# Tomato picking mobile robot

**Who needs it, and why**
- A university horticulture group builds it for its own picking trials and those of partner greenhouses: 20 a year.
- It is a four-wheeled mobile robot with an arm and a gripper, which picks tomatoes into a crate that it carries.
- Finding the fruit is the group's own work. The robot provides a networked computer.

**Aisle and floor**
- Aisles are 900 mm wide. Size: at most 750 mm wide with the wheels straight, and 950 mm long.
- Turns within a 5 m circle.
- 0.8 m/s on the level; climbs a 15% ramp with a full crate.
- One wheel crosses a 25 mm sill; 40 mm hose couplings pass between the wheels.
- At most 45 kg without fruit, for two people to lift.

**Picking**
- Fruit of 50 to 70 mm hangs 400 to 1000 mm above the floor, up to 450 mm from the aisle's middle.
- Grip on the fruit: at most 10 N.
- The arm carries 5 kg at its tool face; the crate holds 10 kg.
- 1.5 hours of picking on a charge, from a 24 V supply.

**Must fit**
- The group's crates: 425 x 310 x 154 mm, with a 10 mm foot rim.
- The group's other tools: 31.5 mm pilot, six M4 and a 3 mm dowel on a 49 mm circle.

**Surroundings and safety**
- Humid air, splashes and soil; arm to IP54.
- Emergency stops to ISO 13850, at both ends and from outside the arm's reach. The arm must not fall when power is lost.

**Cost and maker**
- Parts and work: €15,000 each. Tooling for the whole product: €8,000.
- The maker is a small-series machine and sheet-metal shop. Two fitters assemble with hand tools, and the deburring drum takes nothing over 300 mm.

---

**What the aisle and the fruit demand**

1. **Load cases.** I allow 36 kg for the robot, so 46 kg (451 N) with a full crate. A 15% ramp takes 67 N and rolling about 23 N: 90 N at the tyres. The arm's worst case is stretched out level. 5 kg at 610 mm gives 30 N m at the shoulder, and about 3.8 kg of links at 0.33 m adds 12 N m.

2. **Crate crosswise, arm in front, battery behind.** Crosswise, the crate takes 310 mm of a 760 mm deck, between a 130 mm arm plate and a 150 mm battery. Lengthwise it would leave 55 mm for all gaps and the battery plug. The battery and drive motors also balance the arm. Reaching forward with 5 kg tips with 44 N m about the front axle; the other 28 kg, near mid-wheelbase, hold with 73 N m.

**Moving without scrubbing or spilling**

3. **Rear wheels drive, front wheels steer.** Skid steering needs no linkage, but turning on the spot at a friction of 0.7 takes about 7 N m at each of four wheels. Two driven wheels need 5.7 N m each on the ramp, against 10 N m rated; one alone would need 11.4. The cost aim settles it: two gearmotors and two drive shafts fewer. A 6 N m servo turns the front wheels through two tie rods. Scrub at standstill, with the wheels free to roll, asks about 2 x 0.7 x 113 N x 28 mm = 4.4 N m at the kingpins, and less at the servo, which turns further than the wheels.

4. **Double wishbones.** On a rigid frame a sill can lift a driven wheel, and on the ramp the other motor would run above its rating. With 150 mm links each wheel has 38 mm of bump and 12 mm of rebound. Eight springs of 4.4 N/mm, set 16 mm, give 71 N each. At a leverage of 0.52 they carry 294 N, about the sprung 30 kg with 3.5 kg of fruit. The wishbones are 4.76 mm 7075 plate on milled forks, with polymer bushes.

5. **A plate tunnel as backbone.** Two 7.94 mm 6061 walls, 176 mm apart outside, carry suspension, drive motors, servo and arm plate, and enclose the electrics. A welded frame needs a jig and straightening; here one laser cut places the holes for suspension and motors. Slotted 20 mm profile carries the deck's edges. Gasketed hatches reach fuses and boards.

**An arm that reaches round leaves**

6. **Six axes.** A lift with a horizontal arm needs 600 mm of stroke and a tall mast among the crop wires, and approaches from one direction. I choose a jointed arm: 256 mm upper arm, 210 mm forearm, 144 mm wrist and 163 mm to the fruit. Its shoulder stands 504 mm high.

7. **Three sizes of hollow joint.** Shoulder, elbow and wrist need 42, 22 and 8 N m; the joints are rated 60, 30 and 10. The largest motor gives 0.86 N m x 100 x 0.7 = 60 N m. An ordinary planetary gear with 10 arcminutes of play would move the fruit 2.2 mm, so I take flat strain wave gears, which leave room for leads in the middle. One size throughout would put needless mass at the wrist. The first three joints share solenoid, brake star and driver board, for cost.

8. **Brakes that catch, then slip.** A spring throws a pin into a star on the motor shaft when power goes. A rigid catch at 3000 rpm would shock the gear, so the star slips between linings. At the shoulder, 2 x 0.3 x 105 N x 12.3 mm x 100 = 77 N m: above the load, and below the gear's 120 N m peak even at a friction of 0.4 (103 N m).

9. **Cast link shells.** Six shapes at 20 a year can't repay die-casting tools within €8,000. Sand-cast A356 gives hollow curved links with 3.6 mm walls, and only seats, faces and holes are machined. Screws in the mouths hide under rubber bands.

10. **Leads inside.** Outside leads catch on stems. Power and data run from board to board through the joints. The last joint turns ±360°, so its leads lie in a 3.5-turn coil that winds like a clock spring.

**Holding fruit gently**

11. **Parallel cups on a screw.** Scissor fingers would tilt the cups as fruit size changes. Two 46 mm links a finger keep them parallel, from 33 to 115 mm between pads. With the nut's force limited to 45 N the fruit feels 7.6 to 8.9 N; at the rated 60 N it would feel up to 12. The 0.8 mm lead is meant to hold without power. Fingers are printed PA12 with moulded EPDM pads.

**Stopping everything**

12. **Three stops in series.** Crate and arm leave only low places for the two buttons, within the arm's reach. A radio stop covers the rest. Any one of them drops the contactor and closes all eight brakes without a processor.

**Making 20 a year**

- Sheet and plate: laser cut, bent only for bumper and towing tabs. Sheets over 300 mm are deburred by hand instead of in the drum.
- Uprights, knuckles, forks, palm and links: milled 6061. Uprights and knuckles fit either side.
- Arm base, joint housings, collars, hubs and axles: turned, then drilled, milled or broached.
- Profile: sawn, drilled and tapped.
- Caps, fingers, crate stops and coil bridge: printed, without tools.
- Finger pads: one small press mould.
- Bought: reducers, motors, bearings, dampers, wheels, gearmotors, drive shafts, servo, battery and electrics.

**Assembly and service**

1. Build each joint on the bench, with brake, encoders and board.
2. Screw tunnel and floor together; fit electrics, motors and servo.
3. Hang the suspension, close panels and deck, then bolt on the wheels.
4. Fit the arm from its base outward. Slack in the leads lets each joint be plugged in before it slides home.
5. Lay the last joint's coil, then fit tool flange and gripper.
6. Add battery and crate; connect power last.

For service, the hatches open behind the side covers, and boards and brakes unscrew from the joints.

**Check against the brief**

- Width: met, 671 mm standing, 686 mm at full bump. Full steering sweeps about 735 mm.
- Length: met, 830 mm from bumper foam to rear leads.
- Turning: met by geometry, about 4.3 m. The front wheels turn 16 and 20°.
- Speed: met, 1.25 rev/s x 0.80 m = 1.0 m/s.
- Ramp: torque met. The rear tyres need a friction of about 0.4; to be tested on wet concrete.
- Sill: met by travel, 38 mm, or about 32 mm with a full crate, and by torque: pushing a front wheel up takes 113 N x 0.74 = 84 N, with rolling 6.8 N m a motor. Grip and spilling are to be tested.
- Hose couplings: met, about 54 mm under the towing tabs with the rear fully down.
- Mass: met by estimate, 36 kg or perhaps 38 as built; the model's specification has 39.5, against 45 allowed. To be weighed. At 39.5 kg the ramp takes about 6.1 N m a motor, and a full crate leaves about 28 mm of bump.
- Fruit size: met, from 33 mm between closed pads to 103 mm between open lips.
- Reach: met by distance, 773 mm against 670 mm to the farthest fruit.
- Grip: to be tested; it depends on the motor's current limit, which must be set to hold the nut to 45 N.
- Tool load: met in static torque at the face. A 5 kg load centred over 40 mm beyond it overloads the wrist.
- Crate load: a full crate lowers the robot about 7 mm more; to be tested.
- Running time: six cells of 3.7 V and 15 Ah hold 333 Wh. At about 160 W, 80% used, that gives 1.7 hours; to be tested.
- 24 V supply, networked computer, crate and tool face: met, with a 24 V pack, Ethernet and wireless, four stops inside the crate's 10 mm foot rim, and a 31.5 mm pilot, six M4 and a 3 mm dowel on a 49 mm circle.
- IP54: seals at every joint, but no gasket at the cover under the arm's base; to be tested. That cover must get one first, in a recess deepened to suit.
- Splashes and soil at the chassis: protection not shown. The damper beams' open slots lead through the tunnel walls and must be plugged, and the charge socket needs a cap.
- Stops: front button and radio provided, ISO 13850 to be tested. Missed at the rear: that button sits low between battery and crate, 195 mm in from the deck's rear edge. It must move to the free rear corner of the deck, beside the battery, on a longer lead.
- No fall without power: holding is met by calculation, as the brakes slip at 77, 38 and 13 N m or more against loads of 42, 22 and 8. Catching at full speed is not met until the joints are slowed, as said below; the catch is to be tested.
- Cost and tooling: not costed; they must be priced against €15,000 and €8,000 before release. Two-wheel drive, shared joint parts, sand casting and printing serve them.

Weak spots I accept: reducers made to drawing, and no camera mount. Still open are the coil's life, to be proved by repeated full turns, and the gap of under 2 mm round the drive shafts at full rebound, to be worked out with tolerances.

One I don't accept: a brake star near its yield stress at full-speed catches, because the arm can fall if it breaks. The joints' top speed must come down until the star has a clear margin, to be worked out and then proved by repeated catches; picking gets slower.

The model below still has the old joint speed, rear button, base cover, beam slots and charge socket. I hold back its release until all five are changed, and cost and tooling are priced.

design.py (build123d, millimetres) builds the pieces and their assembly, and ends with product, the parts list, where each made piece names the folder of its shop programs. Its other words: bodies: what moves as one, the first standing still; joins: how the copies of a body hold; joints: a tree, each at 0 in the pose drawn; stops: copies that meet at the end of a range; loops: pins that close a linkage; couples: gears, screws, belts and cables; rolls: how it runs on the floor; springs: their two ends; cables: drawn only; order: each copy with the way it comes from, and how far; show: about six seconds of the product at work; along: threaded on before the wire is fixed; bends: pressed aside as the other moves; carries: the load of its use; yearly: how many are made in a year; spec: the ratings, loads, sizes and flows of such a product; drives: what moves each axis; tools: tool points with their payload. Part 1 of 5:

FILE: design.py
"""Tomato picking rover: a sprung, front-steered chassis with a six-axis arm, a two-finger gripper and a crate."""

import math
from collections import defaultdict, namedtuple
from functools import cache

from build123d import *


# ---------------------------------------------------------------- sizes: chassis
TRACK, WHEELBASE, TYRE_D, TYRE_W = 590, 530, 254, 80
AXLE_Y, AXLE_Z = WHEELBASE / 2, TYRE_D / 2
SHEET, LINK_PLATE, WALL_PLATE, ARM_PLATE, THIN_SHEET = 3.04, 4.76, 7.94, 9.53, 1.9
PROFILE, PROFILE_CORE, SLOT_W, SLOT_LIP = 20, 4.2, 6, 1.8
DECK_Z, POST_L = 254, 112
UNDER_DECK = DECK_Z - SHEET
RAIL_Z = UNDER_DECK - PROFILE / 2
FLOOR_Z = UNDER_DECK - PROFILE - POST_L
END_Y, DECK_HALF, FLOOR_HALF = 380, 175, 170
BAY_Y, DECK_WAIST = (187, 316), 97  # the wheel bays, from and to
END_POST = (120, END_Y - PROFILE / 2)
SIDE_POST, RAIL_L = (160, 172), 364
BEARER_X, BEARER_L, BEARER_SCREW_Y = 138, 320, 100
TUNNEL_HALF, TUNNEL_Y = 88, (-309, 340)
WALL_X = TUNNEL_HALF - WALL_PLATE / 2
WALL_H = UNDER_DECK - FLOOR_Z
FLOOR_SCREW_Y, DECK_SCREW_Y = (-295, -100, 100, 320), (-190, -20, 120)
PANEL_SCREW_Z, PORT = (24, 56, 108), (68, 36, 85)  # above the floor; the cable port's width, height and level
BUMPER_L, BUMPER_H, BUMPER_FLANGE, BUMPER_Z, BUMPER_SCREW_Z, BEND_R = 410, 50, 24, 246, 215, 4
BUMPER_CORNER, BUMPER_SPACER, BUMPER_PAD_T, BUMPER_PAD_HOLE = 10, (12, 22), 20, 15  # its flange points back, and foam covers its face
TAB_X, TAB_W, TAB_H, TAB_FOOT, TAB_R, TAB_SCREW = 44, 22, 15, 24, 2, 14
CLEAT, CLEAT_L, CLEAT_SCREW = 12, 110, (46, 25)
GUSSET, GUSSET_HOLE = 28, 18
ARM_Y, ARM_PLATE_L, ARM_PLATE_SCREW = 280, 130, 52
STOPS_AT, GROMMET_AT, GROMMET_D = ((-140, 341), (30, -185)), (45, 185), 22  # a stop button at each end
STOP_D, STOP_L, PEDESTAL_D, PEDESTAL_H, PEDESTAL_BORE, PEDESTAL_TOP = 22, 40, 50, 24, 34, 3  # each stands on a yellow pedestal
GROMMET_LEADS = {"computer": (5.5, 2, 4.4), "plus": (-1.2, -6, 2.2), "minus": (1.2, -6, 2.2), "arm": (0, 5, 5.6), "data": (-5, 1, 4)}  # place and diameter
AERIAL_AT, AERIAL, AERIAL_STUD = (-45, 188), (46, 15), (12, 12)  # diameter and height
BEAM_SCREW_X, PORT_LEADS, MAIN_LEAD_D = 96, (-8, -2), 3.8
RECEIVER, RECEIVER_Z, RECEIVER_SCREWS = (44, 50, 18), 38, ((-13, 18), (13, 18), (17, 57))  # on the rear panel; only its screws show
CHARGE_AT, CHARGE_BODY, CHARGE_SCREW = (68, 91), (8.4, 16), 12.5  # an XT60 socket in the rear panel
ISOLATOR_AT, XT90 = (-42, -203), (24, 21, 10)  # each half of the battery's plug
WINDOW, HATCH_RIM, HATCH_SCREW, GASKET_T, GASKET_SET = ((-120, 80), (26, 98)), 14, 7.5, 1.5, 1  # in each tunnel wall; the gaskets as cut and as fitted
SWITCH_AT, SWITCH_D, SWITCH_L, STOP_LEAD_X, STOP_LEAD_D, SMALL_GROMMET_D = (40, 50), 19, 30, -55, 4, 10  # in the front panel
CLIPS, WALL_CLIP, STRIP_L, STRIP_T = ((73, -215), (67, 85)), (120, 226), 280, 1  # cable clips on the deck and in the tunnel, and the rubber under the crate

# Double wishbones; x runs outward from the middle of the chassis.
LINK_L, LINK_DROOP, LINK_SPACING, BUMP, REBOUND = 150, 18.5, 68, 15, 5  # as it stands laden, and its travel up and down from there
LINK_W, LINK_WAIST, LINK_START, LINK_SCREW = 70, 34, 17, (27, 22)
INNER_X = TUNNEL_HALF + 10
OUTER_X = INNER_X + LINK_L * math.cos(math.radians(LINK_DROOP))
INNER_Z = AXLE_Z - LINK_SPACING / 2 + LINK_L * math.sin(math.radians(LINK_DROOP))
EYE_D, FORK_GAP, FORK_TAIL, FORK_TOP = 16, 50.2, 36, -2
PIVOT_W, BUSH_D, BUSH_L, BUSH_FLANGE = 48, 8, 8, 1
LUG_H, LUG_FOOT, LUG_SCREW = 36, 6, (14, 13.2)
BAR_L, BAR_W, BAR_H, BAR_SCREW, BAR_U = 52, 12, 10, 7, 75
SADDLE_W, SADDLE_DEPTH = 20, 2.5  # across the damper bar: room for the drive shaft at full rebound
DAMPER_BEAM_L, DAMPER_EYE, DAMPER_SUNK, BUMP_RUBBER = 334, 8, 4, (11, 10)  # the screws' shoulders stand in the bars
SPRING_D, SPRING_WIRE, SPRING_L, SPRING_FREE, SPRING_COILS, SPRING_SEAT = 19, 2.2, 70, 86, 11, 16
UPRIGHT_T, WHEEL_BEARING = 20, (17, 30, 7)
BEARING_LEDGE_D, SOIL_GAP = 26, 0.5  # the bore behind the wheel bearings, and the gap that hub and axle leave to soil
KINGPIN_X, KNUCKLE_W, KNUCKLE_H, STEER_ARM, STEER_ARM_T = 20, 42, 50, (-20, -62), 10
RETAINER, RETAINER_SCREW = 40, 14.5
HUB_X, HUB_NOSE, HUB_L, HUB_END, HUB_D, HUB_PILOT, WHEEL_CIRCLE, KEY = 40, 5, 14, 24, 68, 30, 52, (5, 16)
MOTOR_Z, MOTOR_SCREW, SHAFT_D, CROSS_X, CROSS_PIN = 170, (30, 14), 12, (115, 209), 17
SERVO_Y, SERVO_Z, SERVO_EARS, SERVO_SCREW_Y = 153, 173, (-55, 20, 8.5), (100, 170)
HORN_L, HORN_HALF, HORN_Z, HORN_T, HORN_CIRCLE, STEER = 50, 12, SERVO_Z + 19, WALL_PLATE, 16, 22  # so high that the wheels keep their toe within a degree
BOOT_D, BOOT_L, BOOT_Z, BOOT_FOLDS, BOOT_ROOT, BOOT_WALL, TIE_ROD_D = 42, 36, 188, 5, 0.7, 1.2, 6  # a rubber bellows closes the tunnel round each tie rod
TREAD_PITCHES, TREAD_DEPTH = 32, 4.5

BATTERY, BATTERY_X = (156, 150, 66), -13
TAPE, TAPE_X = (25, 120, 2), 45  # hook-and-loop tape under the battery
CRATE_RIM, CRATE_TOP, CRATE_BOTTOM, CRATE_H, CRATE_Y, CRATE_WALL = (425, 310), (386, 284), (356, 254), 154, 5, 2
CRATE_R, CRATE_FOOT, CRATE_STOP_D, CRATE_STOP_Y, CRATE_STOP_SEAT = 28, 10, 22, 109, 12  # its floor is raised inside a foot rim, which drops over four stops
PLACARD_T = 2
PLACARD_LOBES = ((-152, 113, 100, 141, 16), (-120, 194, 62, 122, 29.5), (-174, 144, 24, 77, 26), (-168, -90, 55, 141.5, 14))  # x from, to, height from, to, radius
FRUIT_D, FRUIT_DROP, HEAP_D, HEAP_AT, HEAP_ROWS = 58, 81, 78, (-52, 5), 3
LEAD_PLUG_L, LEAD_PLUGS = 44, ((-5, -392, 180), (4, -393, 198))

# Electrics on the floor of the tunnel: middle, and the fixing screws' distance from it
ELECTRICS = {"Motor driver": ((-40, -32), (0, 24)), "Fuse box": ((13, -34), (0, 16)), "Contactor": ((53, -36), (0, 14)), "Computer": ((46, 45), (0, 28)),
             "Shunt regulator": ((0, -130), (30, 0))}
CHASSIS_PLUGS = {"supply": (24, 36), "servo": (0, 36), "stop": (-22, 36), "left motor": (-19, -36), "right motor": (18, -36), "driver": (-35, 0), "contactor": (35, -12), "computer": (35, 6),
                 "rear stop": (-22, -25), "radio": (-2, -25), "arm": (18, -25)}
CHASSIS_BOARD, CHASSIS_BOARD_AT, CHASSIS_BOARD_HOLES, BOARD_T = (80, 84), (-32, 46), (35, 37), 1.6

# ---------------------------------------------------------------- sizes: arm
SHOULDER_Z, UPPER_ARM_L, FOREARM_L, WRIST_L = 240.5, 256, 210, 144
POSE = (-22, -19, 112.5, 9, 29, 0)  # J1 to J6, from upright
LIMITS = (178, 130, 135, 178, 128, 360)
SHELL_WALL = 3.6
REBATE, REBATE_DEPTH, BAND_W, BAND_PROUD, BAND_STRETCH, RADIAL_AT = 6.8, 0.8, 6.4, 0.2, 1.2, 3.6  # the bands hide the radial screws
RADIAL_SINK, OFF_PITCH, KNEE_ANGLE = 5.8, 4, 30  # two radial screws stand off their pitch, so that a mouth closes one way only
SEAM, COLLAR_W, SEAT_L, LIP_L, LIP = 0.5, 5.5, 8, 2.5, 1.5  # seats and lips
SHIELD_T, WEB_T, OUTPUT_PROUD, PILOT, SLIP, TIGHT = 2.5, 3.5, 1.5, 1, 0.04, 0.01
SHIELD_PILOT, SEAL_W, HUB_SEAL_Z, FACE_SEAL_T = 2.3, 3, 3.5, 0.75
LEDGE_T, WEB_BREAK = 2, 0.5  # the wall behind a hub's seal, and how far the neck's room passes the web
CABLE_WAY, CAST_STOCK = 10, 1.5  # the leads' way from a hub's web into its neck, and the stock on a casting's machined faces
BEARING_W, SPRING_GAP, WAVE_SPRING_T, REAR_WALL, PILLAR_L, FLAT = 5, 0.6, 0.8, 6.6, 13, 0.6
# Behind a housing, counted from its back: the brake hub's ends and its flange, the output ring's face, and the solenoid's end
BRAKE_HUB, HUB_FLANGE, RING_FACE, SOLENOID_END, SOLENOID_L = (0.4, 8.4), 3.6, 10.6, 3.4, 9
STAR_T, STAR_ARMS, STAR_ARM_W, STAR_ROOT_R, HEAD_GAP, HEAD_W, EAR_T = 1.21, 6, 4, 1.5, 0.4, 9, 0.8
SHAFT_TAIL, MOTOR_RING_T, PHASE_HOLE, PHASE_INSET = 4, 1.3, 3, 1.8
# The brake's slip clutch, from the hub's flange on: lining, star, lining, keyed washer, wave spring, and the retaining ring in its groove
LINING_T, CLUTCH_WASHER_T, CLUTCH_KEY_D, CIRCLIP_T, CIRCLIP_WALL, CIRCLIP_GAP, GROOVE_W, GROOVE_DEPTH = 0.4, 0.3, 2.4, 0.5, 2.3, 2, 0.6, 0.4
STAR_END = HUB_FLANGE + LINING_T + STAR_T
WASHER_END = STAR_END + LINING_T + CLUTCH_WASHER_T
GROOVE_END = WASHER_END + SPRING_GAP + CIRCLIP_T
CAP_SEAT, CAP_CROWN, CAP_WALL, CAP_LINE, HUB_EDGE, NECK_BLEND = 3.3, 2, 1.6, (0.8, 0.5), 4, 6
BASE_D, BASE_FOOT, BASE_CONE, BASE_ROOM, BASE_CIRCLE, BASE_POCKET, BASE_LUG = 107, 42, 88, 71, 95, 14.2, 12
BASE_FLAT, BASE_SOCKET_Z, COVER_D, COVER_CIRCLE, COVER_T = 51, (15, 35), 85, 77.6, SHEET
BASE_DOWELS, TOOL_DOWEL, PALM_PLATE, PALM_PLATE_Z = (30, 150), 90, (26, 12, 0.46), 16
BASE_DOWEL_FIT, BASE_DOWEL_DEPTH, BASE_SLOT_L = 4.02, 7, 5  # the foot has a hole for one dowel, and a slot that points to it for the other
CONTROLLER_D, CONTROLLER_CIRCLE, TOOL_BOARD_D, TOOL_BOARD_CIRCLE, SHORT_PILLAR = 68, 58, 32, 21, 6
BUS_D, CONTACT_PITCH = 1.5, 2  # the bus's leads: 0.5 mm2, which the contacts of a Molex Pico-Lock 2.0 plug take
BUS_X, SIGNAL_PAD, BRAKE_ANGLE, PLUG_MOUTH, SIGNAL_PLUG_H = 12, 3.6, 120, 4, 4.5  # the bus plugs in at +x of a driver board and leaves from pads at -x
CONTROLLER_PLUGS = {"power": (-9, -22), "data": (11, -20), "stop": (-1, -27), "bus": (BUS_X, 0), "signal": (BUS_X, 7)}
TOOL_PLUGS = {"bus": (0, 9.2), "signal": (-8.3, 6.6), "tool": (0, -10)}
TOOL_CIRCLE, TOOL_PILOT, TOOL_RECESS, TOOL_FLOOR, TOOL_ROOM, TOOL_PORT_Z, TOOL_PORTS = 49, 31.5, 1.5, 4, 40, -9, (210, 270, 330)
TOOL_PILLAR, TOOL_LOOP_R = 4, 17.7  # the tool board lies low in the collar, and the slack of the flange's leads round its rim
# J6's bus winds and unwinds like a clock spring, between a bridge on the tool board and the flange's floor. Levels count from the board's top
COIL_R, COIL_TURN, COIL_Z = (7.5, 17.5), 1260, 11  # with J6 in the middle of its range
COIL_RISE, COIL_LEAD_IN, COIL_BEND = 16, 225, 5.5  # height and turn of the helix that leads in, and the bend that leads out
BRIDGE_W, BRIDGE_H, BRIDGE_FOOT, BRIDGE_TIP, BRIDGE_LEG, BRIDGE_BOW, BRIDGE_BOW_H = 6, 8.4, 1, 0.8, (8, 15), (4, 6.5), 1.6  # legs and bow: from and to, along the radius
BRIDGE_LIP, BRIDGE_LIP_W, BRIDGE_LIP_H = (TOOL_BOARD_D / 2 + 0.15, TOOL_BOARD_D / 2 + 1), 14, 1.2  # a lip at each end centres it on the board's rim
FORK_SLOT, FORK_JAW, FORK_H = BUS_D - 0.2, 1.2, 4.6  # it grips the coil's outer end


# What lies behind a housing: driver board, pin brake and encoder rings. The large set also serves the medium joint
Rear = namedtuple("Rear", "name board board_bore pillar_circle lead_way phase_pitch wire power_plug signal_plug solenoid pin_at ear star flange spigot motor_ring slip")
LARGE_REAR = Rear("Large", 55, 10, 44, 21.2, 5.4, 2, (11, 0), (-7.6, -20.5), 10, 18.7, 25, 39.2, 27, 22, 34, 0.7)
SMALL_REAR = Rear("Small", 42, 7, 36, 17.3, 4.6, 1.5, (9.5, 0), (10, 9), 7, 15, 25, 31.2, 22, 17, 28, 0.2)
REARS = (LARGE_REAR, SMALL_REAR)


class JointSize(namedtuple("JointSize", "name shell seat race flex reducer screws ring_circle ring_screw ring_screw_l out_circle out_screw out_screw_l dowel dowels "
                                        "stator stack rotor journal bearing bearing_d tube guide guide_size output_ring rear hub cap ratio rated peak speed leads")):
    """One size of joint cartridge. Its levels count from the housing's front face toward the output."""

    output = property(lambda j: SHIELD_T + j.reducer)
    ring = property(lambda j: j.output - OUTPUT_PROUD)
    wave = property(lambda j: (j.output - 9, j.output - 4))
    core = property(lambda j: (-2 - j.stack, -7))
    floor = property(lambda j: -5.5 - j.stack)
    back = property(lambda j: j.floor - REAR_WALL)
    tail = property(lambda j: j.back - SHAFT_TAIL)
    guide_z = property(lambda j: j.back - BRAKE_HUB[1])
    board_z = property(lambda j: j.back - PILLAR_L)
    deep_seat = property(lambda j: j.ring + SEAT_L)
    web_x = property(lambda j: REBATE + j.output + WEB_T)


FOUR_DOWELS, TWO_DOWELS = (50, 70, 290, 310), (60, 300)  # they fit one way only, and take what torque the screws' grip doesn't
DOWEL_PLAY = 0.1  # bonded in the reducer's output, free in the link: the pilot centres, and nothing is pressed through the output bearing
LARGE = JointSize("Large", 80, 72, 58, 46, 18, 12, 65, 3, 20, 52, 4, 10, (4, 8), FOUR_DOWELS,
                  58, 24, 36, 17, "6803", 26, 11, "6700", (10, 15, 4), 22, LARGE_REAR, 39, 66, 100, 60, 120, 180, 5)
MEDIUM = JointSize("Medium", 68, 60, 48, 37, 16, 12, 54, 2.5, 16, 42.5, 3, 8, (3, 8), FOUR_DOWELS,
                   48, 21, 31, 15, "6802", 24, 9, "MR128", (8, 12, 3.5), 22, LARGE_REAR, 37, 57, 80, 30, 60, 225, 3)
SMALL = JointSize("Small", 56, 48, 36, 26, 13.5, 6, 42, 2.5, 16, 31, 2.5, 8, (2.5, 6), TWO_DOWELS,
                  36, 16, 23, 12, "6801", 21, 7, "MR106", (6, 10, 3), 17, SMALL_REAR, 33, 46, 80, 10, 20, 225, 3)
SIZES = (LARGE, MEDIUM, SMALL)

# The links' skins, as sections: (x, z) of both ends, half width, place of the widest line, fullness toward both ends.
SHOULDER_ROWS = ((40, -87, -40, -87, 40, .5, 2, 2), (39.7, -82, -40, -81, 39.8, .5, 2, 2), (33, -73, -41, -71, 37.5, .5, 2, 2), (17, -65, -44, -59, 34, .5, 2, 2.1),
                 (3, -58, -49, -45, 32.5, .52, 2, 2.3), (-5, -51, -56, -29, 34, .58, 2, 2.7), (-8, -45, -63.5, -9, 37.5, .66, 2, 3.1), (-7.5, -42, -66.7, 12, 39.4, .68, 2, 3.1),
                 (-6.5, -40.6, -65.8, 30, 39.8, .57, 2, 2.9), (-5.5, -40.1, -58, 39.3, 40, .51, 2, 2.15), (-4.5, -40, -44, 40, 40, .5, 2, 2), (-2.5, -40, -22, 40, 40, .5, 2, 2),
                 (0, -40, 0, 40, 40, .5, 2, 2))
UPPER_ARM_ROWS = ((10, 14, 35, 14, 34, .5, 3, 3), (10, 28, 35.5, 28, 29.5, .5, 3, 3), (9.5, 42, 36, 42, 24.5, .5, 2.6, 2.6), (6, 56, 36, 54, 24, .5, 2.3, 2.3),
                  (-3, 68, 36, 66, 26.5, .5, 2.1, 2.1), (-19, 79, 35.5, 78, 30.5, .5, 2, 2), (-31, 90, 35, 90, 33.3, .5, 2, 2), (-34, 103, 34.5, 103, 34, .5, 2, 2),
                  (-34, 121, 34, 121, 34, .5, 2, 2), (-34, 139, 34, 139, 34, .5, 2, 2))
ELBOW_ROWS = ((34, -98, -34, -98, 34, .5, 2, 2), (33.7, -93, -34, -92, 33.8, .5, 2, 2), (27, -81, -34.5, -78, 32, .5, 2, 2), (12, -69, -37, -63, 27.2, .5, 2, 2.1),
              (0.5, -57, -42, -47, 25.4, .52, 2, 2.3), (-6, -46, -50, -29, 29, .58, 2, 2.8), (-8, -39, -56.4, -9, 32, .66, 2, 3.2), (-7.5, -36, -59.6, 10, 33.6, .68, 2, 3.3),
              (-6.5, -34.5, -58.5, 25, 33.9, .57, 2, 3), (-5.5, -34.1, -52, 33.4, 34, .51, 2, 2.15), (-4.5, -34, -40, 34, 34, .5, 2, 2), (-2.5, -34, -20, 34, 34, .5, 2, 2),
              (0, -34, 0, 34, 34, .5, 2, 2))
FOREARM_ROWS = ((28, -80, -28, -80, 28, .5, 2, 2), (27.8, -75, -28, -74, 27.8, .5, 2, 2), (22.5, -66, -29, -65, 26.5, .5, 2, 2), (11, -57, -32, -53, 24.5, .5, 2, 2.1),
                (0, -48, -37, -40, 23.5, .52, 2, 2.3), (-5.5, -39, -44, -25, 24.5, .58, 2, 2.8), (-7, -33, -49, -8, 27, .66, 2, 3.6), (-6.5, -30, -51, 8, 27.7, .68, 2, 4),
                (-5.5, -28.5, -50.5, 20, 27.9, .57, 2, 3), (-4.7, -28.1, -45, 27.5, 28, .51, 2, 2.15), (-4, -28, -34, 28, 28, .5, 2, 2), (-2, -28, -17, 28, 28, .5, 2, 2),
                (0, -28, 0, 28, 28, .5, 2, 2))
FOREARM_SEAM = FOREARM_L + FOREARM_ROWS[0][1] - REBATE - COLLAR_W - SEAM
ELBOW_LINK_ROWS = ((10, 12, 33, 12, 28.5, .5, 3, 3), (10, 24, 33.5, 24, 25, .5, 3, 3), (9, 34, 33.5, 35, 21, .5, 2.6, 2.6), (3, 41, 32.5, 43, 22, .5, 2.3, 2.3),
                   (-8, 47, 31, 50.5, 24, .5, 2.1, 2.1), (-20, 53, 30, 58, 25.8, .5, 2, 2), (-26.8, 59, 29, 66, 27.4, .5, 2, 2), (-28.5, 70, 28.7, 75, 28.5, .5, 2, 2),
                   (-28.3, 93, 28.3, 93, 28.3, .5, 2, 2), (-28, FOREARM_SEAM - REBATE, 28, FOREARM_SEAM - REBATE, 28, .5, 2, 2))
WRIST_ROWS = ((10, 10, 29.5, 10, 23.5, .5, 3, 3), (10, 20, 30, 20, 20.5, .5, 3, 3), (9, 29, 30.5, 29, 18.5, .5, 2.6, 2.6), (2, 38, 30, 38, 20, .5, 2.3, 2.3),
              (-9, 44, 29.5, 45, 23.5, .5, 2.1, 2.1), (-20, 50, 29, 52, 26.8, .5, 2, 2), (-26.5, 57, 29, 59, 28.2, .5, 2, 2), (-28.7, 68, 28.7, 68, 28.7, .5, 2, 2),
              (-28.4, 88, 28.4, 88, 28.4, .5, 2, 2), (-28, 109, 28, 109, 28, .5, 2, 2))
BASE_H = SHOULDER_Z + SHOULDER_ROWS[0][1] - REBATE - COLLAR_W - SEAM
COUPLING_W = UPPER_ARM_L + ELBOW_ROWS[0][1] - UPPER_ARM_ROWS[-1][1] - 2 * REBATE
WRIST_SEAM = WRIST_ROWS[-1][1] + REBATE
TOOL_FLANGE_L = WRIST_L - WRIST_SEAM - SEAM - COLLAR_W

# ---------------------------------------------------------------- sizes: gripper (x across, z along the tool from the flange)
ADAPTER_T, PALM_T, PALM_HALF, PALM_H, PALM_PIN = 5, 30, 23, 107, 3
INNER_PIVOT, OUTER_PIVOT, FINGER_LINK_L, FINGER_LINK_T, FINGER_LINK_W = (27, 94), (38, 85), 46, 12, 7
FINGER_ANGLE, FINGER_SWING, LEVER_L, LEVER_ANGLE, KNOB_D = 12, (-15, 45), 18, -26, 6
GRIP_MOTOR, GRIP_MOTOR_Z, LEAD_SCREW, LEAD, NUT_H = 20, (12, 62), 5, 0.8, 11
PALM_SCREWS, PALM_FOOT_SCREW, PALM_LEAD_Z = ((16.5, 22), (17.5, 66)), (19, 7.5), 32
FRUIT_Z, CUP_R, CUP_ARC, CUP_WALL, PAD_T, PAD_LIP, KNUCKLE_T = 163, 40, 32, 3.2, 1.8, 2, 20  # the cups are shallow enough for an 80 mm fruit
nut_level = lambda swing: INNER_PIVOT[1] + LEVER_L * math.sin(math.radians(LEVER_ANGLE + swing))
NUT_Z, NUT_LOW, NUT_HIGH = nut_level(0), nut_level(FINGER_SWING[0]), nut_level(FINGER_SWING[1])
FINGER_REACH = (FINGER_LINK_L * math.sin(math.radians(FINGER_ANGLE)), FINGER_LINK_L * math.cos(math.radians(FINGER_ANGLE)))

PITCH = {2: 0.4, 2.5: 0.45, 3: 0.5, 4: 0.7, 5: 0.8, 6: 1, 8: 1.25, 12: 1.75}
CLEARANCE = {2: 2.4, 2.5: 2.9, 3: 3.4, 4: 4.5, 5: 5.5, 6: 6.6}

# ---------------------------------------------------------------- features that many pieces share
UP, DOWN = (0, 0, 1), (0, 0, -1)
SIDES = (-1, 1)
Drilling = namedtuple("Drilling", "at along d depth tap thread pitch sink ream point", defaults=(0, 0, 0, 0, False, True))


def plain(at, along, d, depth, sink=0, ream=False, point=True):
    return Drilling(Vector(at), Vector(along).normalized(), d, depth, sink=sink, ream=ream, point=point)


def tapped(at, along, size, thread, pitch=None):
    """A tapped hole, drilled two pitches deeper than its thread."""
    pitch = pitch or PITCH[size]
    return Drilling(Vector(at), Vector(along).normalized(), round(size - pitch, 1 if size > 3 else 2), thread + 2 * pitch, size, thread, pitch)


def through(size, thickness):
    """The length of thread that clears a wall."""
    return thickness + 2.2 * PITCH[size]


def polar(r, degrees, z=0):
    return Vector(r * math.cos(math.radians(degrees)), r * math.sin(math.radians(degrees)), z)


def around(count, start=0):
    return [start + 360 * k / count for k in range(count)]


def corners(x, y):
    return [(i * x, k * y) for i in SIDES for k in SIDES]


def outline(points):
    """Corners (a, b), (a, b, chamfer) or (a, b, -radius) as a list of (point, middle of the arc that leads to it, or None)."""
    path = []
    for before, corner, after in zip([points[-1], *points], points, [*points[1:], points[0]]):
        p, size = Vector(*corner[:2]), corner[2] if len(corner) > 2 else 0
        back, on = (Vector(*before[:2]) - p).normalized(), (Vector(*after[:2]) - p).normalized()
        half = math.radians(back.get_angle(on)) / 2
        if size > 0:
            path += [(p + back * size, None), (p + on * size, None)]
        elif size < 0:
            leg = -size / math.tan(half)
            path += [(p + back * leg, None), (p + on * leg, p + (back + on).normalized() * (size - size / math.sin(half)))]
        else:
            path.append((p, None))
    return path


def drawn(points, plane=Plane.XY):
    """The face within these corners."""
    path = outline(points)
    with BuildSketch(plane) as sketch:
        with BuildLine():
            for (start, _), (end, middle) in zip([path[-1], *path], path):
                if middle is not None:
                    ThreePointArc(start, middle, end)
                elif (end - start).length > 1e-6:
                    Line(start, end)
        make_face()
    return sketch.sketch


def spin(points, frame=Pos(), mode=Mode.ADD):
    """Revolves a section of (radius, z) corners about the frame's z."""
    revolve(frame * drawn(points, Plane.XZ), axis=Axis(frame.position, Plane(frame).z_dir), mode=mode)


def rod(d, z0, z1, frame=Pos(), mode=Mode.ADD):
    with Locations(frame * Pos(0, 0, (z0 + z1) / 2)):
        Cylinder(d / 2, abs(z1 - z0), mode=mode)


def block(x, y, z, frame=Pos(), mode=Mode.ADD):
    with Locations(frame * Pos(sum(x) / 2, sum(y) / 2, sum(z) / 2)):
        Box(*(abs(b - a) for a, b in (x, y, z)), mode=mode)


def raised(points, z0, z1, plane=Plane.XY, mode=Mode.ADD):
    """Extrudes an outline between two levels of a plane."""
    extrude(drawn(points, plane.offset(z0)), z1 - z0, dir=plane.z_dir, mode=mode)


def oblong(a, b, radius=0):
    return [(a[0], b[0], -radius), (a[1], b[0], -radius), (a[1], b[1], -radius), (a[0], b[1], -radius)]


def mirrored(points):
    """A whole outline from its +x half."""
    return [*points, *((-p[0], *p[1:]) for p in points[::-1])]


def both_sides(half):
    """A whole outline from its half on one side of the first axis."""
    return [*half, *((p[0], -p[1], *p[2:]) for p in half[::-1])]


def ring(inner, outer, z0, z1, edge=0):
    """The section of a plain ring."""
    return [(inner / 2, z0, edge), (outer / 2, z0, edge), (outer / 2, z1, edge), (inner / 2, z1, edge)]


def drill(holes):
    """Cuts holes as the tools leave them; threads are plain, at their major diameter."""
    tools = []
    for h in holes:
        r, mouth = h.d / 2, (h.tap or h.d) / 2
        top = [(0, -0.5), (h.sink / 2, -0.5), (h.sink / 2, 0), (mouth, h.sink / 2 - mouth)] if h.sink else [(0, -0.5), (mouth, -0.5)]
        thread = [(mouth, h.thread), (r, h.thread)] if h.tap else []
        section = [*top, *thread, (r, h.depth), (0, h.depth + 0.6 * r * h.point)]
        face = Face(Wire.make_polygon([(a, 0, b) for a, b in section]))
        tools.append(Plane(h.at, z_dir=h.along).location * Solid.revolve(face, 360, Axis.Z))
    add(tools, mode=Mode.SUBTRACT)


def threads(holes):
    return [{"male": False, "d": h.tap, "pitch": h.pitch, "from": list(h.at), "to": list(h.at + h.along * h.thread)} for h in holes if h.tap]


def male(d, z0, z1, pitch=None):
    return {"male": True, "d": d, "pitch": pitch or PITCH[d], "from": [0, 0, z0], "to": [0, 0, z1]}


def turned(section, holes=()):
    with BuildPart() as part:
        spin(section)
        if holes:
            drill(holes)
    return part.part


def plate(points, thickness, holes=(), windows=()):
    """A flat piece on z = 0: holes are (x, y, d), windows are outlines."""
    with BuildPart() as part:
        raised(points, 0, thickness)
        for window in windows:
            raised(window, 0, thickness, mode=Mode.SUBTRACT)
        if holes:
            drill([h if isinstance(h, Drilling) else plain((h[0], h[1], thickness), DOWN, h[2], thickness + 1) for h in holes])
    return part.part


def eased(rows, count):
    """Rows at even steps, on curves that pass through the given ones and never overshoot them."""
    steps = [max(math.dist(a[:2], b[:2]), math.dist(a[2:4], b[2:4])) for a, b in zip(rows, rows[1:])]
    rates = [[(v - u) / h for u, v in zip(a, b)] for a, b, h in zip(rows, rows[1:], steps)]
    slopes = [rates[0], *([2 * p * q / (p + q) if p * q > 0 else 0 for p, q in zip(a, b)] for a, b in zip(rates, rates[1:])), rates[-1]]
    out = []
    for i in range(count):
        s, k = i * sum(steps) / (count - 1), 0
        while k < len(steps) - 1 and s > steps[k]:
            s, k = s - steps[k], k + 1
        t, h = s / steps[k], steps[k]
        out.append([(1 + 2 * t) * (1 - t) ** 2 * a + t * (1 - t) ** 2 * h * p + t * t * (3 - 2 * t) * b + t * t * (t - 1) * h * q
                    for a, b, p, q in zip(rows[k], rows[k + 1], slopes[k], slopes[k + 1])])
    return out


def section(x0, z0, x1, z1, half, mid, full0, full1, count=14):
    """Points on the +y half of the section that spans from (x0, z0) to (x1, z1). It is widest at the share mid; full: 2 an ellipse, 4 nearly square."""
    a, b = Vector(x0, 0, z0), Vector(x1, 0, z1)
    centre, points = a + (b - a) * mid, []
    for k in range(count + 1):
        c, s = math.cos(math.pi * k / count), math.sin(math.pi * k / count)
        end, n = (a, full0) if c > 0 else (b, full1)
        r = (abs(c) ** n + s ** n) ** (-1 / n)
        points.append(centre + (end - centre) * abs(c) * r + Vector(0, half * s * r, 0))
    return points


@cache
def flowing(rows, wall=0, count=26):
    """The smooth solid through the rows; with a wall, the room inside it."""
    arcs, edges = [section(*row) for row in eased(rows, count)], []
    across = lambda p: Vector(p.X, -p.Y, p.Z)
    for i, arc in enumerate(arcs):
        ring, middle, points = [across(arc[1]), *arc, across(arc[-2])], (arc[0] + arc[-1]) / 2, []
        for k, p in enumerate(arc):
            along = arcs[i + 1][k] - arcs[i - 1][k] if 0 < i < count - 1 else (arc[-1] - arc[0]).cross(Vector(0, 1, 0))
            normal = along.cross(ring[k + 2] - ring[k]).normalized()
            points.append(p + normal * math.copysign(wall, normal.dot(middle - p)))
        ways = [Vector(0, points[1].Y, 0), Vector(0, -points[-2].Y, 0)]
        edges.append(Edge.make_spline(points, ways, parameters=list(range(len(arc))), scale=False))
    side = Shell.make_loft([Wire([edge]) for edge in edges]).face()
    ends = [Face(Wire([edge, edge.mirror(Plane.XZ)])) for edge in (edges[0], edges[-1])]
    return Solid(Shell([side, side.mirror(Plane.XZ), *ends]))


# ---------------------------------------------------------------- standard parts
CAP_HEAD = {2: 3.8, 2.5: 4.5, 3: 5.5, 4: 7, 5: 8.5, 6: 10}
BUTTON_HEAD = {2.5: 4.7, 3: 5.7, 4: 7.6, 5: 9.5}
HEX_KEY = {2: 1.3, 2.5: 1.5, 3: 2, 4: 2.5, 5: 3, 6: 5}
SCREW_STANDARD = {"Cap": "ISO4762", "Button": "ISO7380", "Countersunk": "ISO10642"}


def hexagon(across, z0, z1, mode=Mode.ADD):
    raised([tuple(polar(across / math.sqrt(3), a))[:2] for a in around(6)], z0, z1, mode=mode)


def screw(kind, d, length):
    r = d / 2
    if kind == "Cap":
        head = [(r, 0), (CAP_HEAD[d] / 2, 0), (CAP_HEAD[d] / 2, d, 0.1 * d), (0, d)]
    elif kind == "Button":
        head = [(r, 0), (BUTTON_HEAD[d] / 2, 0), (BUTTON_HEAD[d] / 2, 0.1 * d), (0.72 * d, 0.38 * d), (0.42 * d, 0.55 * d), (0, 0.55 * d)]
    else:
        head = [(r, -0.62 * d), (1.12 * d, 0), (0, 0)]
    with BuildPart() as part:
        spin([(0, -length), (r, -length, 0.1 * d), *head])
        hexagon(HEX_KEY[d], head[-1][1] - 0.4 * d, head[-1][1], Mode.SUBTRACT)
    return part.part


def lock_nut(d, across, hexagon_h, height):
    with BuildPart() as part:
        hexagon(across, 0, hexagon_h)
        rod(0.93 * across, 0, height)
        rod(d, 0, height, mode=Mode.SUBTRACT)
    return part.part


def dowel(d, length):
    return turned([(0, 0), (d / 2, 0, 0.3), (d / 2, length, 0.3), (0, length)])


def spring_pin(d, length):
    """Drawn a little into its holes."""
    return turned(ring(0.6 * d, d + 0.04, 0, length, 0.075 * d))


def bearing_ring(bore, outside, width, outer):
    """The row of balls is a ridge on the inner ring, which runs in the outer ring's groove."""
    split, edge, ball = (bore + 0.32 * (outside - bore)) / 2, 0.3 if outside > 20 else 0.15, min((outside - bore) / 7, 1.2)
    race = lambda r: [(r, width / 2 - ball), (r + ball, width / 2), (r, width / 2 + ball)]
    if outer:
        return turned([*ring(2 * split + 0.1, outside, 0, width, edge), *race(split + 0.05)[::-1]])
    return turned([(bore / 2, 0, edge), (split, 0, edge), *race(split), (split, width, edge), (bore / 2, width, edge)])


def set_screw(d, length):
    with BuildPart() as part:
        spin([(0, -length), (d / 2, -length, 0.12 * d), (d / 2, 0), (0, 0)])
        hexagon(0.45 * d, -0.6 * d, 0, Mode.SUBTRACT)
    return part.part


def lip_seal(bore, outside):
    """Its lip is drawn a little into the shaft, and its rim into the seat."""
    lip, rim = bore / 2 - 0.1, outside / 2 + 0.03
    return turned([(lip, 1.2), (lip + 0.7, 0), (rim, 0, 0.3), (rim, SEAL_W), (rim - 0.7, SEAL_W), (rim - 0.7, 0.8), (lip + 0.9, 0.8), (lip, 2.2)])


def wave_spring(inside, outside):
    """Drawn flat, and a little into what it presses on."""
    return turned(ring(inside, outside, 0, WAVE_SPRING_T))


PILLAR_STUD = {(2, PILLAR_L): 4, (2, SHORT_PILLAR): 3, (2, TOOL_PILLAR): 3, (3, 8): 3}


def pillar_thread_l(length):
    return min(4.5, length - 1)


def pillar(size, length):
    """Brass spacer with a stud below z = 0 and a thread in its top."""
    with BuildPart() as part:
        hexagon(size + 1.5, 0, length)
        rod(size, -PILLAR_STUD[size, length], 0)
        rod(size, length - pillar_thread_l(length), length, mode=Mode.SUBTRACT)
    return part.part


def pillar_threads(size, length):
    return [male(size, 0, -PILLAR_STUD[size, length]), *threads([tapped((0, 0, length), DOWN, size, pillar_thread_l(length))])]


SLOT_NUT_HOLES = [tapped((0, 0, -0.8), DOWN, 5, 4.1)]


def make_slot_nut():
    """M5 nut for a 6 mm slot; z = 0 is the profile's face."""
    with BuildPart() as part:
        raised(mirrored([(2.9, -0.8), (2.9, -SLOT_LIP), (5, -SLOT_LIP), (5, -3.3), (3.4, -4.9)]), -5, 5, Plane.XZ)
        drill(SLOT_NUT_HOLES)
    return part.part


def make_pivot_bush():
    return turned([(3.03, -BUSH_L + 1), (BUSH_D / 2 + 0.02, -BUSH_L + 1, 0.3), (BUSH_D / 2 + 0.02, 0), (6, 0), (6, BUSH_FLANGE), (3.03, BUSH_FLANGE)])


# ---------------------------------------------------------------- the joint cartridges
def radial_angles(j):
    """They lie between the ring screws; none lies over a knee's foot, where no driver would reach it."""
    first, *between, last = (a for a in around(j.screws, 180 / j.screws) if KNEE_ANGLE <= a <= 360 - KNEE_ANGLE)
    return [first + OFF_PITCH, *between, last - OFF_PITCH]


def radial_taps(j, z):
    return [tapped(polar(j.seat / 2, a, z), -polar(1, a), 2.5, through(2.5, (j.seat - j.stator) / 2)) for a in radial_angles(j)]


def housing_section(j):
    """The rear bearing slides in its seat, on a wave spring."""
    flange, body, lip, seat, bore = (j.seat - SLIP) / 2, j.stator / 2 + 3, j.journal / 2 + 2.25, (j.bearing_d + TIGHT) / 2, j.stator / 2
    ledge = j.floor - BEARING_W - SPRING_GAP
    return [(bore, 0, 0.4), (flange, 0, 0.3), (flange, -SEAT_L, 0.6), (body, -SEAT_L), (body, j.back, 0.4), (lip, j.back), (lip, ledge),
            (seat, ledge), (seat, j.floor, 0.3), (bore - 1, j.floor), (bore - 1, j.core[0]), (bore, j.core[0])]


def phase_spots(rear):
    """Where the motor's leads end on the board, clear of the brake's star."""
    return [(rear.lead_way, k * rear.phase_pitch) for k in (-1, 0, 1)]


def phase_ways(j):
    """Where they leave the housing: each hole opens into the motor's room, under the end turns."""
    return [Vector(x, y).normalized() * min(j.rear.lead_way, j.stator / 2 - PHASE_INSET) for x, y in phase_spots(j.rear)]


def pillar_spots(rear):
    return [tuple(polar(rear.pillar_circle / 2, a))[:2] for a in around(3, 60)]


def solenoid_spots(rear):
    """The solenoid's middle, and its screw."""
    return [tuple(polar(rear.pin_at, BRAKE_ANGLE + a))[:2] for a in (0, rear.ear)]


def housing_holes(j):
    solenoid, ear = solenoid_spots(j.rear)
    return [*(tapped(polar(j.ring_circle / 2, a), DOWN, j.ring_screw, 2 * j.ring_screw - 0.2) for a in around(j.screws)), *radial_taps(j, -RADIAL_AT),
            *(tapped((x, y, j.back), UP, 2, 4.9) for x, y in (*pillar_spots(j.rear), ear)), plain((*solenoid, j.back), UP, j.rear.solenoid + 0.1, REAR_WALL + 0.3),
            *(plain((p.X, p.Y, j.back), UP, PHASE_HOLE, REAR_WALL + 2) for p in phase_ways(j))]


def shaft_seal_size(j):
    return j.journal, j.journal + 6


def shield_section(j):
    """The plate between housing and reducer: it centres both, and carries the front bearing and the seal that keeps the grease in the gear."""
    rim, spigot, pilot, seat, seal = (j.seat - SLIP) / 2, (j.stator - SLIP) / 2, (j.race - SLIP) / 2, (j.bearing_d + 2 * TIGHT) / 2, shaft_seal_size(j)[1] / 2
    step, top = SHIELD_T + SHIELD_PILOT, SHIELD_T + SEAL_W
    return [(seal, top, 0.3), (seal + 2, top, 0.3), (seal + 2, step), (pilot, step, 0.3), (pilot, SHIELD_T), (rim, SHIELD_T, 0.3), (rim, 0, 0.3), (spigot, 0), (spigot, 1.5 - BEARING_W, 0.4),
            (seat, 1.5 - BEARING_W, 0.3), (seat, 1.5), (seal - 0.75, 1.5), (seal - 0.75, SHIELD_T), (seal, SHIELD_T)]


def shield_holes(j):
    return [plain(polar(j.ring_circle / 2, a, SHIELD_T), DOWN, CLEARANCE[j.ring_screw], SHIELD_T + 0.5) for a in around(j.screws)]


def shaft_section(j):
    """The journals are k5, and the wave generator's seat is 0.02 tight."""
    bore, end, journal, body, tail = j.tube / 2 + 0.3, (j.journal - 1) / 2 + TIGHT, (j.journal + TIGHT / 2) / 2, j.journal / 2 + 1.25, j.journal / 2 - 0.01
    collar = (j.core[0] - 1.5, j.core[0])
    return [(bore, j.wave[1]), (end, j.wave[1], 0.3), (end, j.wave[0]), (journal, j.wave[0], 0.2), (journal, 1.5 - BEARING_W), (body, 1.5 - BEARING_W, 0.3),
            (body, collar[1]), (body + 1.25, collar[1]), (body + 1.25, collar[0]), (body, collar[0]), (body, j.floor), (journal, j.floor),
            (journal, j.back + 0.5), (tail, j.back), (tail, j.tail, 0.3), (bore, j.tail)]


def shaft_flats(j):
    """The flats that drive the wave generator and the brake hub: each one's distance from the axis, and its span."""
    return (j.journal / 2 - 0.5 - FLAT, j.wave), (j.journal / 2 - FLAT, (j.tail, j.back))


def rotor_shaft(j):
    with BuildPart() as part:
        spin(shaft_section(j))
        for flat, span in shaft_flats(j):
            block((flat, j.journal), (-j.journal, j.journal), span, mode=Mode.SUBTRACT)
    return part.part


def tube_section(j):
    """The centre tube guards the cable and carries the output's angle back to the board. It is bonded into the output, and runs in a sealed bearing at its tail."""
    bore, body, end, tail, front, guide = j.tube / 2 - 1, j.tube / 2, (j.guide_size[0] + 0.8 * TIGHT) / 2, j.back - RING_FACE, j.output - 3.5, j.guide_z + j.guide_size[2]
    bonded = (j.guide_size[0] - SLIP) / 2  # the seats in the encoder ring and the output; a short cone leads on to the bearing's
    return [(bore, tail, 0.15), (bonded, tail, 0.15), (bonded, j.guide_z), (end, j.guide_z + 0.4), (end, guide), (body, guide),
            (body, front), (bonded, front), (bonded, j.output, 0.15), (bore, j.output, 0.15)]


def output_holes(j, z):
    return [plain(polar(j.out_circle / 2, a, z), DOWN, CLEARANCE[j.out_screw], WEB_T + PILOT + 0.3) for a in around(6, 30)]


def dowel_holes(j, z):
    """From the face that lies on the reducer's output, with a lead-in."""
    return [plain(polar(j.out_circle / 2, a, z), UP, j.dowel[0] + DOWEL_PLAY, WEB_T + 0.5, sink=j.dowel[0] + 0.5, ream=True) for a in j.dowels]


def pilot_d(j):
    return j.race - 0.2 + SLIP


def collar_section(j):
    """The output flange of a roll joint; z = 0 is the reducer's output face."""
    spigot, step, top = (j.seat - SLIP) / 2, COLLAR_W - PILOT, COLLAR_W - PILOT + SEAT_L - 0.3
    return [(j.tube / 2 + 1, 0, 0.3), (pilot_d(j) / 2, 0), (pilot_d(j) / 2, -PILOT, 0.3), (j.shell / 2, -PILOT, 0.3), (j.shell / 2, step, 0.3), (spigot, step),
            (spigot, top, 0.5), (j.seat / 2 - 5.5, top, 0.3), (j.seat / 2 - 5.5, WEB_T), (j.tube / 2 + 1, WEB_T, 0.5)]


def spigot_taps(j, z):
    return [tapped(polar(j.seat / 2, a, z), -polar(1, a), 2.5, through(2.5, 5.5)) for a in radial_angles(j)]


def collar_holes(j):
    board = [tapped(polar(TOOL_BOARD_CIRCLE / 2, a, WEB_T), DOWN, 2, through(2, WEB_T)) for a in around(2)] if j is SMALL else []
    return [*output_holes(j, WEB_T), *spigot_taps(j, COLLAR_W - PILOT + RADIAL_AT), *board]


def collar(j):
    return turned(collar_section(j), [*collar_holes(j), *dowel_holes(j, 0)])


def cable_bush(j):
    """It lines the hole in a collar."""
    bore, seat = j.tube / 2 - 0.5, j.tube / 2 + 1.02
    return turned([(bore, 0.2), (seat, 0.2, 0.2), (seat, WEB_T), (seat + 1, WEB_T), (seat + 1, WEB_T + 1), (bore, WEB_T + 1, -0.8)])


def bundle_r(leads):
    """The bus's leads lie side by side on a circle of this radius."""
    return (BUS_D + 0.05) / (2 * math.sin(math.pi / leads))

def lead_clamp(j):
    """It sits in a driver board's bore and grips the bus, so that the joint's twist stays off the solder."""
    r, bore = j.rear.board_bore / 2, round(bundle_r(j.leads) + BUS_D / 2, 2)
    return turned([(bore, -0.8), (r + 0.6, -0.8), (r + 0.6, 0), (r, 0), (r, BOARD_T), (r + 0.6, BOARD_T), (r + 0.6, BOARD_T + 1), (bore, BOARD_T + 1)])


def ring_holes(j):
    seat = j.ring_screw_l - 1.5 * j.ring_screw - 0.25
    return [plain(polar(j.ring_circle / 2, a, seat), DOWN, CLEARANCE[j.ring_screw], seat) for a in around(j.screws)]


def ring_taps(j):
    return [tapped(polar(j.seat / 2, a, j.ring - RADIAL_AT), -polar(1, a), 2.5, 3.7) for a in radial_angles(j)]


def flexspline(j):
    """Fixed part of the strain wave unit: the crossed roller bearing's outer ring, with the hat-shaped flexspline."""
    race, flex, z = j.race / 2, j.flex / 2, SHIELD_T
    with BuildPart() as part:
        spin([(race, z, 0.3), ((j.seat - SLIP) / 2, z, 0.3), ((j.seat - SLIP) / 2, j.ring, 0.3), (race, j.ring), (race, z + 7), (race + 1.3, z + 5.5), (race, z + 4),
              (race, z + 3), (flex + 0.2, z + 3), (flex + 0.2, j.wave[1]), (flex - 0.3, j.wave[1]), (flex - 0.3, z + 2.5), (race, z + 2.5)])
        drill([*ring_holes(j), *ring_taps(j), *(plain((h.at.X, h.at.Y, j.ring), DOWN, CAP_HEAD[j.ring_screw] + 0.3, j.ring - h.at.Z, point=False) for h in ring_holes(j))])
    return part.part


def output_taps(j):
    return [tapped(polar(j.out_circle / 2, a, j.output), DOWN, j.out_screw, j.out_screw_l - WEB_T + 1) for a in around(6, 30)]


def circular_spline(j):
    """Output of the strain wave unit: the bearing's inner ring with the circular spline."""
    race, flex, z = j.race / 2 - 0.1, j.flex / 2 + 0.3, SHIELD_T
    bore = j.guide_size[0] / 2
    dowels = [plain(polar(j.out_circle / 2, a, j.output), DOWN, j.dowel[0] + SLIP, j.dowel[1] - WEB_T, point=False) for a in j.dowels]
    return turned([(flex, z + 3.3), (race, z + 3.3), (race, z + 4.05), (race + 1.25, z + 5.5), (race, z + 6.95), (race, j.output, 0.3), (bore, j.output),
                   (bore, j.output - 3.5), (flex, j.output - 3.5)], [*output_taps(j), *dowels])


def d_bore(j, z0, z1):
    """A bore on the rotor shaft's flat."""
    d, flat = j.journal - 1, shaft_flats(j)[0][0] + 0.02
    with BuildSketch(Plane.XY.offset(z0)) as sketch:
        Circle(d / 2)
        with Locations((flat + d / 2, 0)):
            Rectangle(d, d, mode=Mode.SUBTRACT)
    extrude(sketch.sketch, z1 - z0, mode=Mode.SUBTRACT)
    spin([(0, z0), (d / 2 + 0.3, z0), (d / 2 - 0.8, z0 + 1.1), (0, z0 + 1.1)], mode=Mode.SUBTRACT)
    spin([(0, z1), (d / 2 + 0.3, z1), (d / 2 - 0.8, z1 - 1.1), (0, z1 - 1.1)], mode=Mode.SUBTRACT)


def wave_generator(j):
    (z0, z1), r = j.wave, j.flex / 2 - 0.4
    with BuildPart() as part:
        rod(2 * r, z0, z1)
        for z in (z0, z1):
            spin(ring(2 * r - 6, 2 * r - 2, z - 0.8, z + 0.8), mode=Mode.SUBTRACT)  # the thin ball bearing's race
        d_bore(j, z0, z1)
    return part.part


def stator(j):
    (z0, z1), bore, outside = j.core, j.rotor / 2 + 0.5, (j.stator - SLIP) / 2
    turns = (bore + 1.5, outside - 1.8)
    return turned([(bore, z0), (turns[0], z0), (turns[0], z0 - 2.5, 0.8), (turns[1], z0 - 2.5, 0.8), (turns[1], z0), (outside, z0, 0.4), (outside, z1), (turns[1], z1),
                   (turns[1], z1 + 2.5, 0.8), (turns[0], z1 + 2.5, 0.8), (turns[0], z1), (bore, z1)])


def rotor(j):
    return turned(ring(j.journal + 2.5 + SLIP, j.rotor, *j.core, 0.3))


def brake_solenoid(rear):
    """z = 0 is the housing's back. Its pin is drawn in; without current a spring throws it 2 mm out, between the star's arms."""
    solenoid, ear = (Vector(*p) for p in solenoid_spots(rear))
    with BuildPart() as part:
        with BuildSketch():
            SlotCenterPoint(tuple((solenoid + ear) / 2)[:2], tuple(ear)[:2], 4.4)
        extrude(amount=-EAR_T)
        spin([(0, SOLENOID_L - SOLENOID_END), (rear.solenoid / 2, SOLENOID_L - SOLENOID_END, 0.3), (rear.solenoid / 2, -SOLENOID_END, 0.3), (1.5, -SOLENOID_END),
              (1.5, -SOLENOID_END - 0.2), (0, -SOLENOID_END - 0.2)], Pos(solenoid))
        drill([plain(ear, DOWN, CLEARANCE[2], EAR_T + 1)])
    return part.part


def brake_disc(rear):
    """The star that the pin catches; hard strip takes the blow without a set. It slips on its two linings, so that a stop at speed doesn't harm the gear."""
    with BuildPart() as part:
        with BuildSketch() as star:
            with PolarLocations(0, STAR_ARMS // 2, angular_range=180):
                Rectangle(rear.star, STAR_ARM_W)
            Circle(rear.star / 2, mode=Mode.INTERSECT)
            Circle(rear.flange / 2)
            fillet(star.vertices().sort_by_distance((0, 0, 0))[:2 * STAR_ARMS], STAR_ROOT_R)
            Circle(rear.spigot / 2 + 0.1, mode=Mode.SUBTRACT)
        extrude(amount=STAR_T)
    return part.part


def brake_lining(rear):
    return turned(ring(rear.spigot + 0.2, rear.flange, 0, LINING_T))


def clutch_keys(rear):
    return [(s * rear.spigot / 2, 0) for s in SIDES]


def clutch_washer(rear):
    """Two half-round keys make it turn with the hub, so that only the linings slip."""
    with BuildPart() as part:
        with BuildSketch():
            Circle(rear.flange / 2)
            Circle(rear.spigot / 2 + 0.1, mode=Mode.SUBTRACT)
            with Locations(clutch_keys(rear)):
                Circle(CLUTCH_KEY_D / 2 - 0.15)
        extrude(amount=CLUTCH_WASHER_T)
    return part.part


def brake_hub_section(j):
    """It carries the clutch, the motor ring and the centre tube's bearing; z = 0 is the housing's back."""
    (start, end), bore, seat, spigot = BRAKE_HUB, j.journal / 2, (j.guide_size[1] + TIGHT) / 2, (j.rear.spigot - SLIP) / 2
    return [(bore, -start, 0.3), (j.rear.flange / 2, -start, 0.3), (j.rear.flange / 2, -HUB_FLANGE), (spigot, -HUB_FLANGE), (spigot, -end, 0.2),
            (seat, -end, 0.3), (seat, -SHAFT_TAIL), (bore, -SHAFT_TAIL)]


HUB_SCREW_Z, HUB_SCREW_L, HUB_SCREW_ANGLES = -(BRAKE_HUB[0] + HUB_FLANGE) / 2, 5, (0, -90)  # the first bears on the shaft's flat


def brake_hub_holes(j):
    return [tapped(polar(j.rear.flange / 2, a, HUB_SCREW_Z), -polar(1, a), 2, through(2, (j.rear.flange - j.journal) / 2)) for a in HUB_SCREW_ANGLES]


def groove_d(rear):
    return rear.spigot - 2 * GROOVE_DEPTH


def brake_hub(j):
    with BuildPart() as part:
        spin(brake_hub_section(j))
        spin(ring(groove_d(j.rear), j.rear.flange, -GROOVE_END, GROOVE_W - GROOVE_END), mode=Mode.SUBTRACT)
        for x, y in clutch_keys(j.rear):
            rod(CLUTCH_KEY_D, -BRAKE_HUB[1], -STAR_END, Pos(x, y), Mode.SUBTRACT)
        drill(brake_hub_holes(j))
    return part.part


def brake_circlip(rear):
    """An open retaining ring without ears; it takes the spring's whole force."""
    with BuildPart() as part:
        spin(ring(groove_d(rear), groove_d(rear) + 2 * CIRCLIP_WALL, -GROOVE_END, CIRCLIP_T - GROOVE_END))
        block((-CIRCLIP_GAP / 2, CIRCLIP_GAP / 2), (0, rear.flange), (-GROOVE_END, 0), mode=Mode.SUBTRACT)
    return part.part


def brake_spring(rear):
    return wave_spring(rear.spigot + 0.3, rear.flange)


def bearing_spring(j):
    return wave_spring(j.journal + 4.6, j.bearing_d - 0.2)


# Both encoder rings have a nonius pair of tracks with 1.28 mm poles. Such a field dies away within a millimetre, so each sensor sees only the ring 0.4 mm before it.
def motor_magnet(rear):
    """Bonded flush with the hub's end; it stands clear of the retaining ring, and bears no load."""
    return turned(ring(rear.spigot, rear.motor_ring, -BRAKE_HUB[1], MOTOR_RING_T - BRAKE_HUB[1], 0.1))


def output_magnet(j):
    bore, rim, z = j.guide_size[0] / 2, j.output_ring / 2, -BRAKE_HUB[1]
    return turned([(bore, z, 0.15), (bore + 0.7, z), (bore + 0.7, z - 0.5), (rim, z - 0.5), (rim, -RING_FACE, 0.2), (bore, -RING_FACE)])


def head_span(rear):
    """From and to, along its radius."""
    return rear.board_bore / 2 + 1, rear.motor_ring / 2


def encoder_head(j):
    """Soldered under the driver board, with a step for each ring."""
    (inner, outer), step = head_span(j.rear), j.output_ring / 2 + 0.6
    with BuildPart() as part:
        raised([(inner, -PILLAR_L), (outer, -PILLAR_L), (outer, -BRAKE_HUB[1] - HEAD_GAP), (step, -BRAKE_HUB[1] - HEAD_GAP), (step, -RING_FACE - HEAD_GAP), (inner, -RING_FACE - HEAD_GAP)],
               -HEAD_W / 2, HEAD_W / 2, Plane.XZ)
    return part.part


def hub_seal_size(j):
    return j.seat, j.seat + 4


def face_seal(j):
    """It closes a roll joint's seam."""
    return turned(ring(j.seat + 1, j.shell - 2 * REBATE_DEPTH - 0.2, 0, FACE_SEAL_T))


def round_board(d, bore, circle, angles, lead_holes=()):
    with BuildPart() as part:
        rod(d, 0, BOARD_T)
        drill([plain(polar(circle / 2, a, BOARD_T), DOWN, 2.2, 2) for a in angles] + [plain((0, 0, BOARD_T), DOWN, bore, 2)] * bool(bore) + list(lead_holes))
    return part.part


def make_large_housing(): return turned(housing_section(LARGE), housing_holes(LARGE))
def make_medium_housing(): return turned(housing_section(MEDIUM), housing_holes(MEDIUM))
def make_small_housing(): return turned(housing_section(SMALL), housing_holes(SMALL))
def make_large_shield(): return turned(shield_section(LARGE), shield_holes(LARGE))
def make_medium_shield(): return turned(shield_section(MEDIUM), shield_holes(MEDIUM))
def make_small_shield(): return turned(shield_section(SMALL), shield_holes(SMALL))
def make_large_rotor_shaft(): return rotor_shaft(LARGE)
def make_medium_rotor_shaft(): return rotor_shaft(MEDIUM)
def make_small_rotor_shaft(): return rotor_shaft(SMALL)
def make_large_centre_tube(): return turned(tube_section(LARGE))
def make_medium_centre_tube(): return turned(tube_section(MEDIUM))
def make_small_centre_tube(): return turned(tube_section(SMALL))
def make_large_brake_hub(): return brake_hub(LARGE)
def make_medium_brake_hub(): return brake_hub(MEDIUM)
def make_small_brake_hub(): return brake_hub(SMALL)
def make_large_brake_disc(): return brake_disc(LARGE_REAR)
def make_small_brake_disc(): return brake_disc(SMALL_REAR)
def make_large_clutch_washer(): return clutch_washer(LARGE_REAR)
def make_small_clutch_washer(): return clutch_washer(SMALL_REAR)
def make_large_collar(): return collar(LARGE)
def make_small_collar(): return collar(SMALL)


LEAD_HOLES = [plain((x, y, BOARD_T), DOWN, 1.75, 2) for x, y in (*phase_spots(LARGE_REAR), (-BUS_X, 0), (-BUS_X, -LARGE_REAR.phase_pitch))]  # each for 1 mm2: a motor lead, or two leads of the bus twisted together


def make_large_driver_board(): return round_board(LARGE_REAR.board, LARGE_REAR.board_bore, LARGE_REAR.pillar_circle, around(3, 60), LEAD_HOLES)
def make_small_driver_board(): return round_board(SMALL_REAR.board, SMALL_REAR.board_bore, SMALL_REAR.pillar_circle, around(3, 60))
def make_controller_board(): return round_board(CONTROLLER_D, 0, CONTROLLER_CIRCLE, around(3, 90))
def make_tool_board(): return round_board(TOOL_BOARD_D, 6, TOOL_BOARD_CIRCLE, around(2))


# ---------------------------------------------------------------- the arm's shells
PITCH_FRAME = Pos(REBATE, 0, 0) * Rot(0, 90, 0)  # a pitch joint's cartridge in its link; its x points down
Mouth = namedtuple("Mouth", "frame size depth")  # an open end of a shell: z = 0 is its face, the shell lies below


def mouth_holes(j):
    r = j.shell / 2 - REBATE_DEPTH
    return [plain(polar(r, a, -RADIAL_AT), -polar(1, a), CLEARANCE[2.5], 4, sink=RADIAL_SINK) for a in radial_angles(j)]


def moved_holes(frame, holes):
    return [h._replace(at=(frame * Pos(h.at)).position, along=(frame * Pos(h.along)).position - frame.position) for h in holes]


def seat_section(m):
    """What is bored out of a mouth: the seat, and the lip that the cartridge stops on."""
    seat = m.size.seat / 2
    return [(0, 0), (seat + 0.4, 0), (seat, -0.4), (seat, -m.depth), (seat - LIP, -m.depth), (seat - LIP, -m.depth - LIP_L - 1), (0, -m.depth - LIP_L - 1)]


def knee_mouths(rows, barrel, foot):
    return Mouth(PITCH_FRAME, barrel, SEAT_L), Mouth(Pos(0, 0, rows[0][1] - REBATE) * Rot(180, 0, 0), foot, SEAT_L)


def tube_mouth(rows, size, depth):
    return Mouth(Pos(0, 0, rows[-1][1] + REBATE), size, depth)
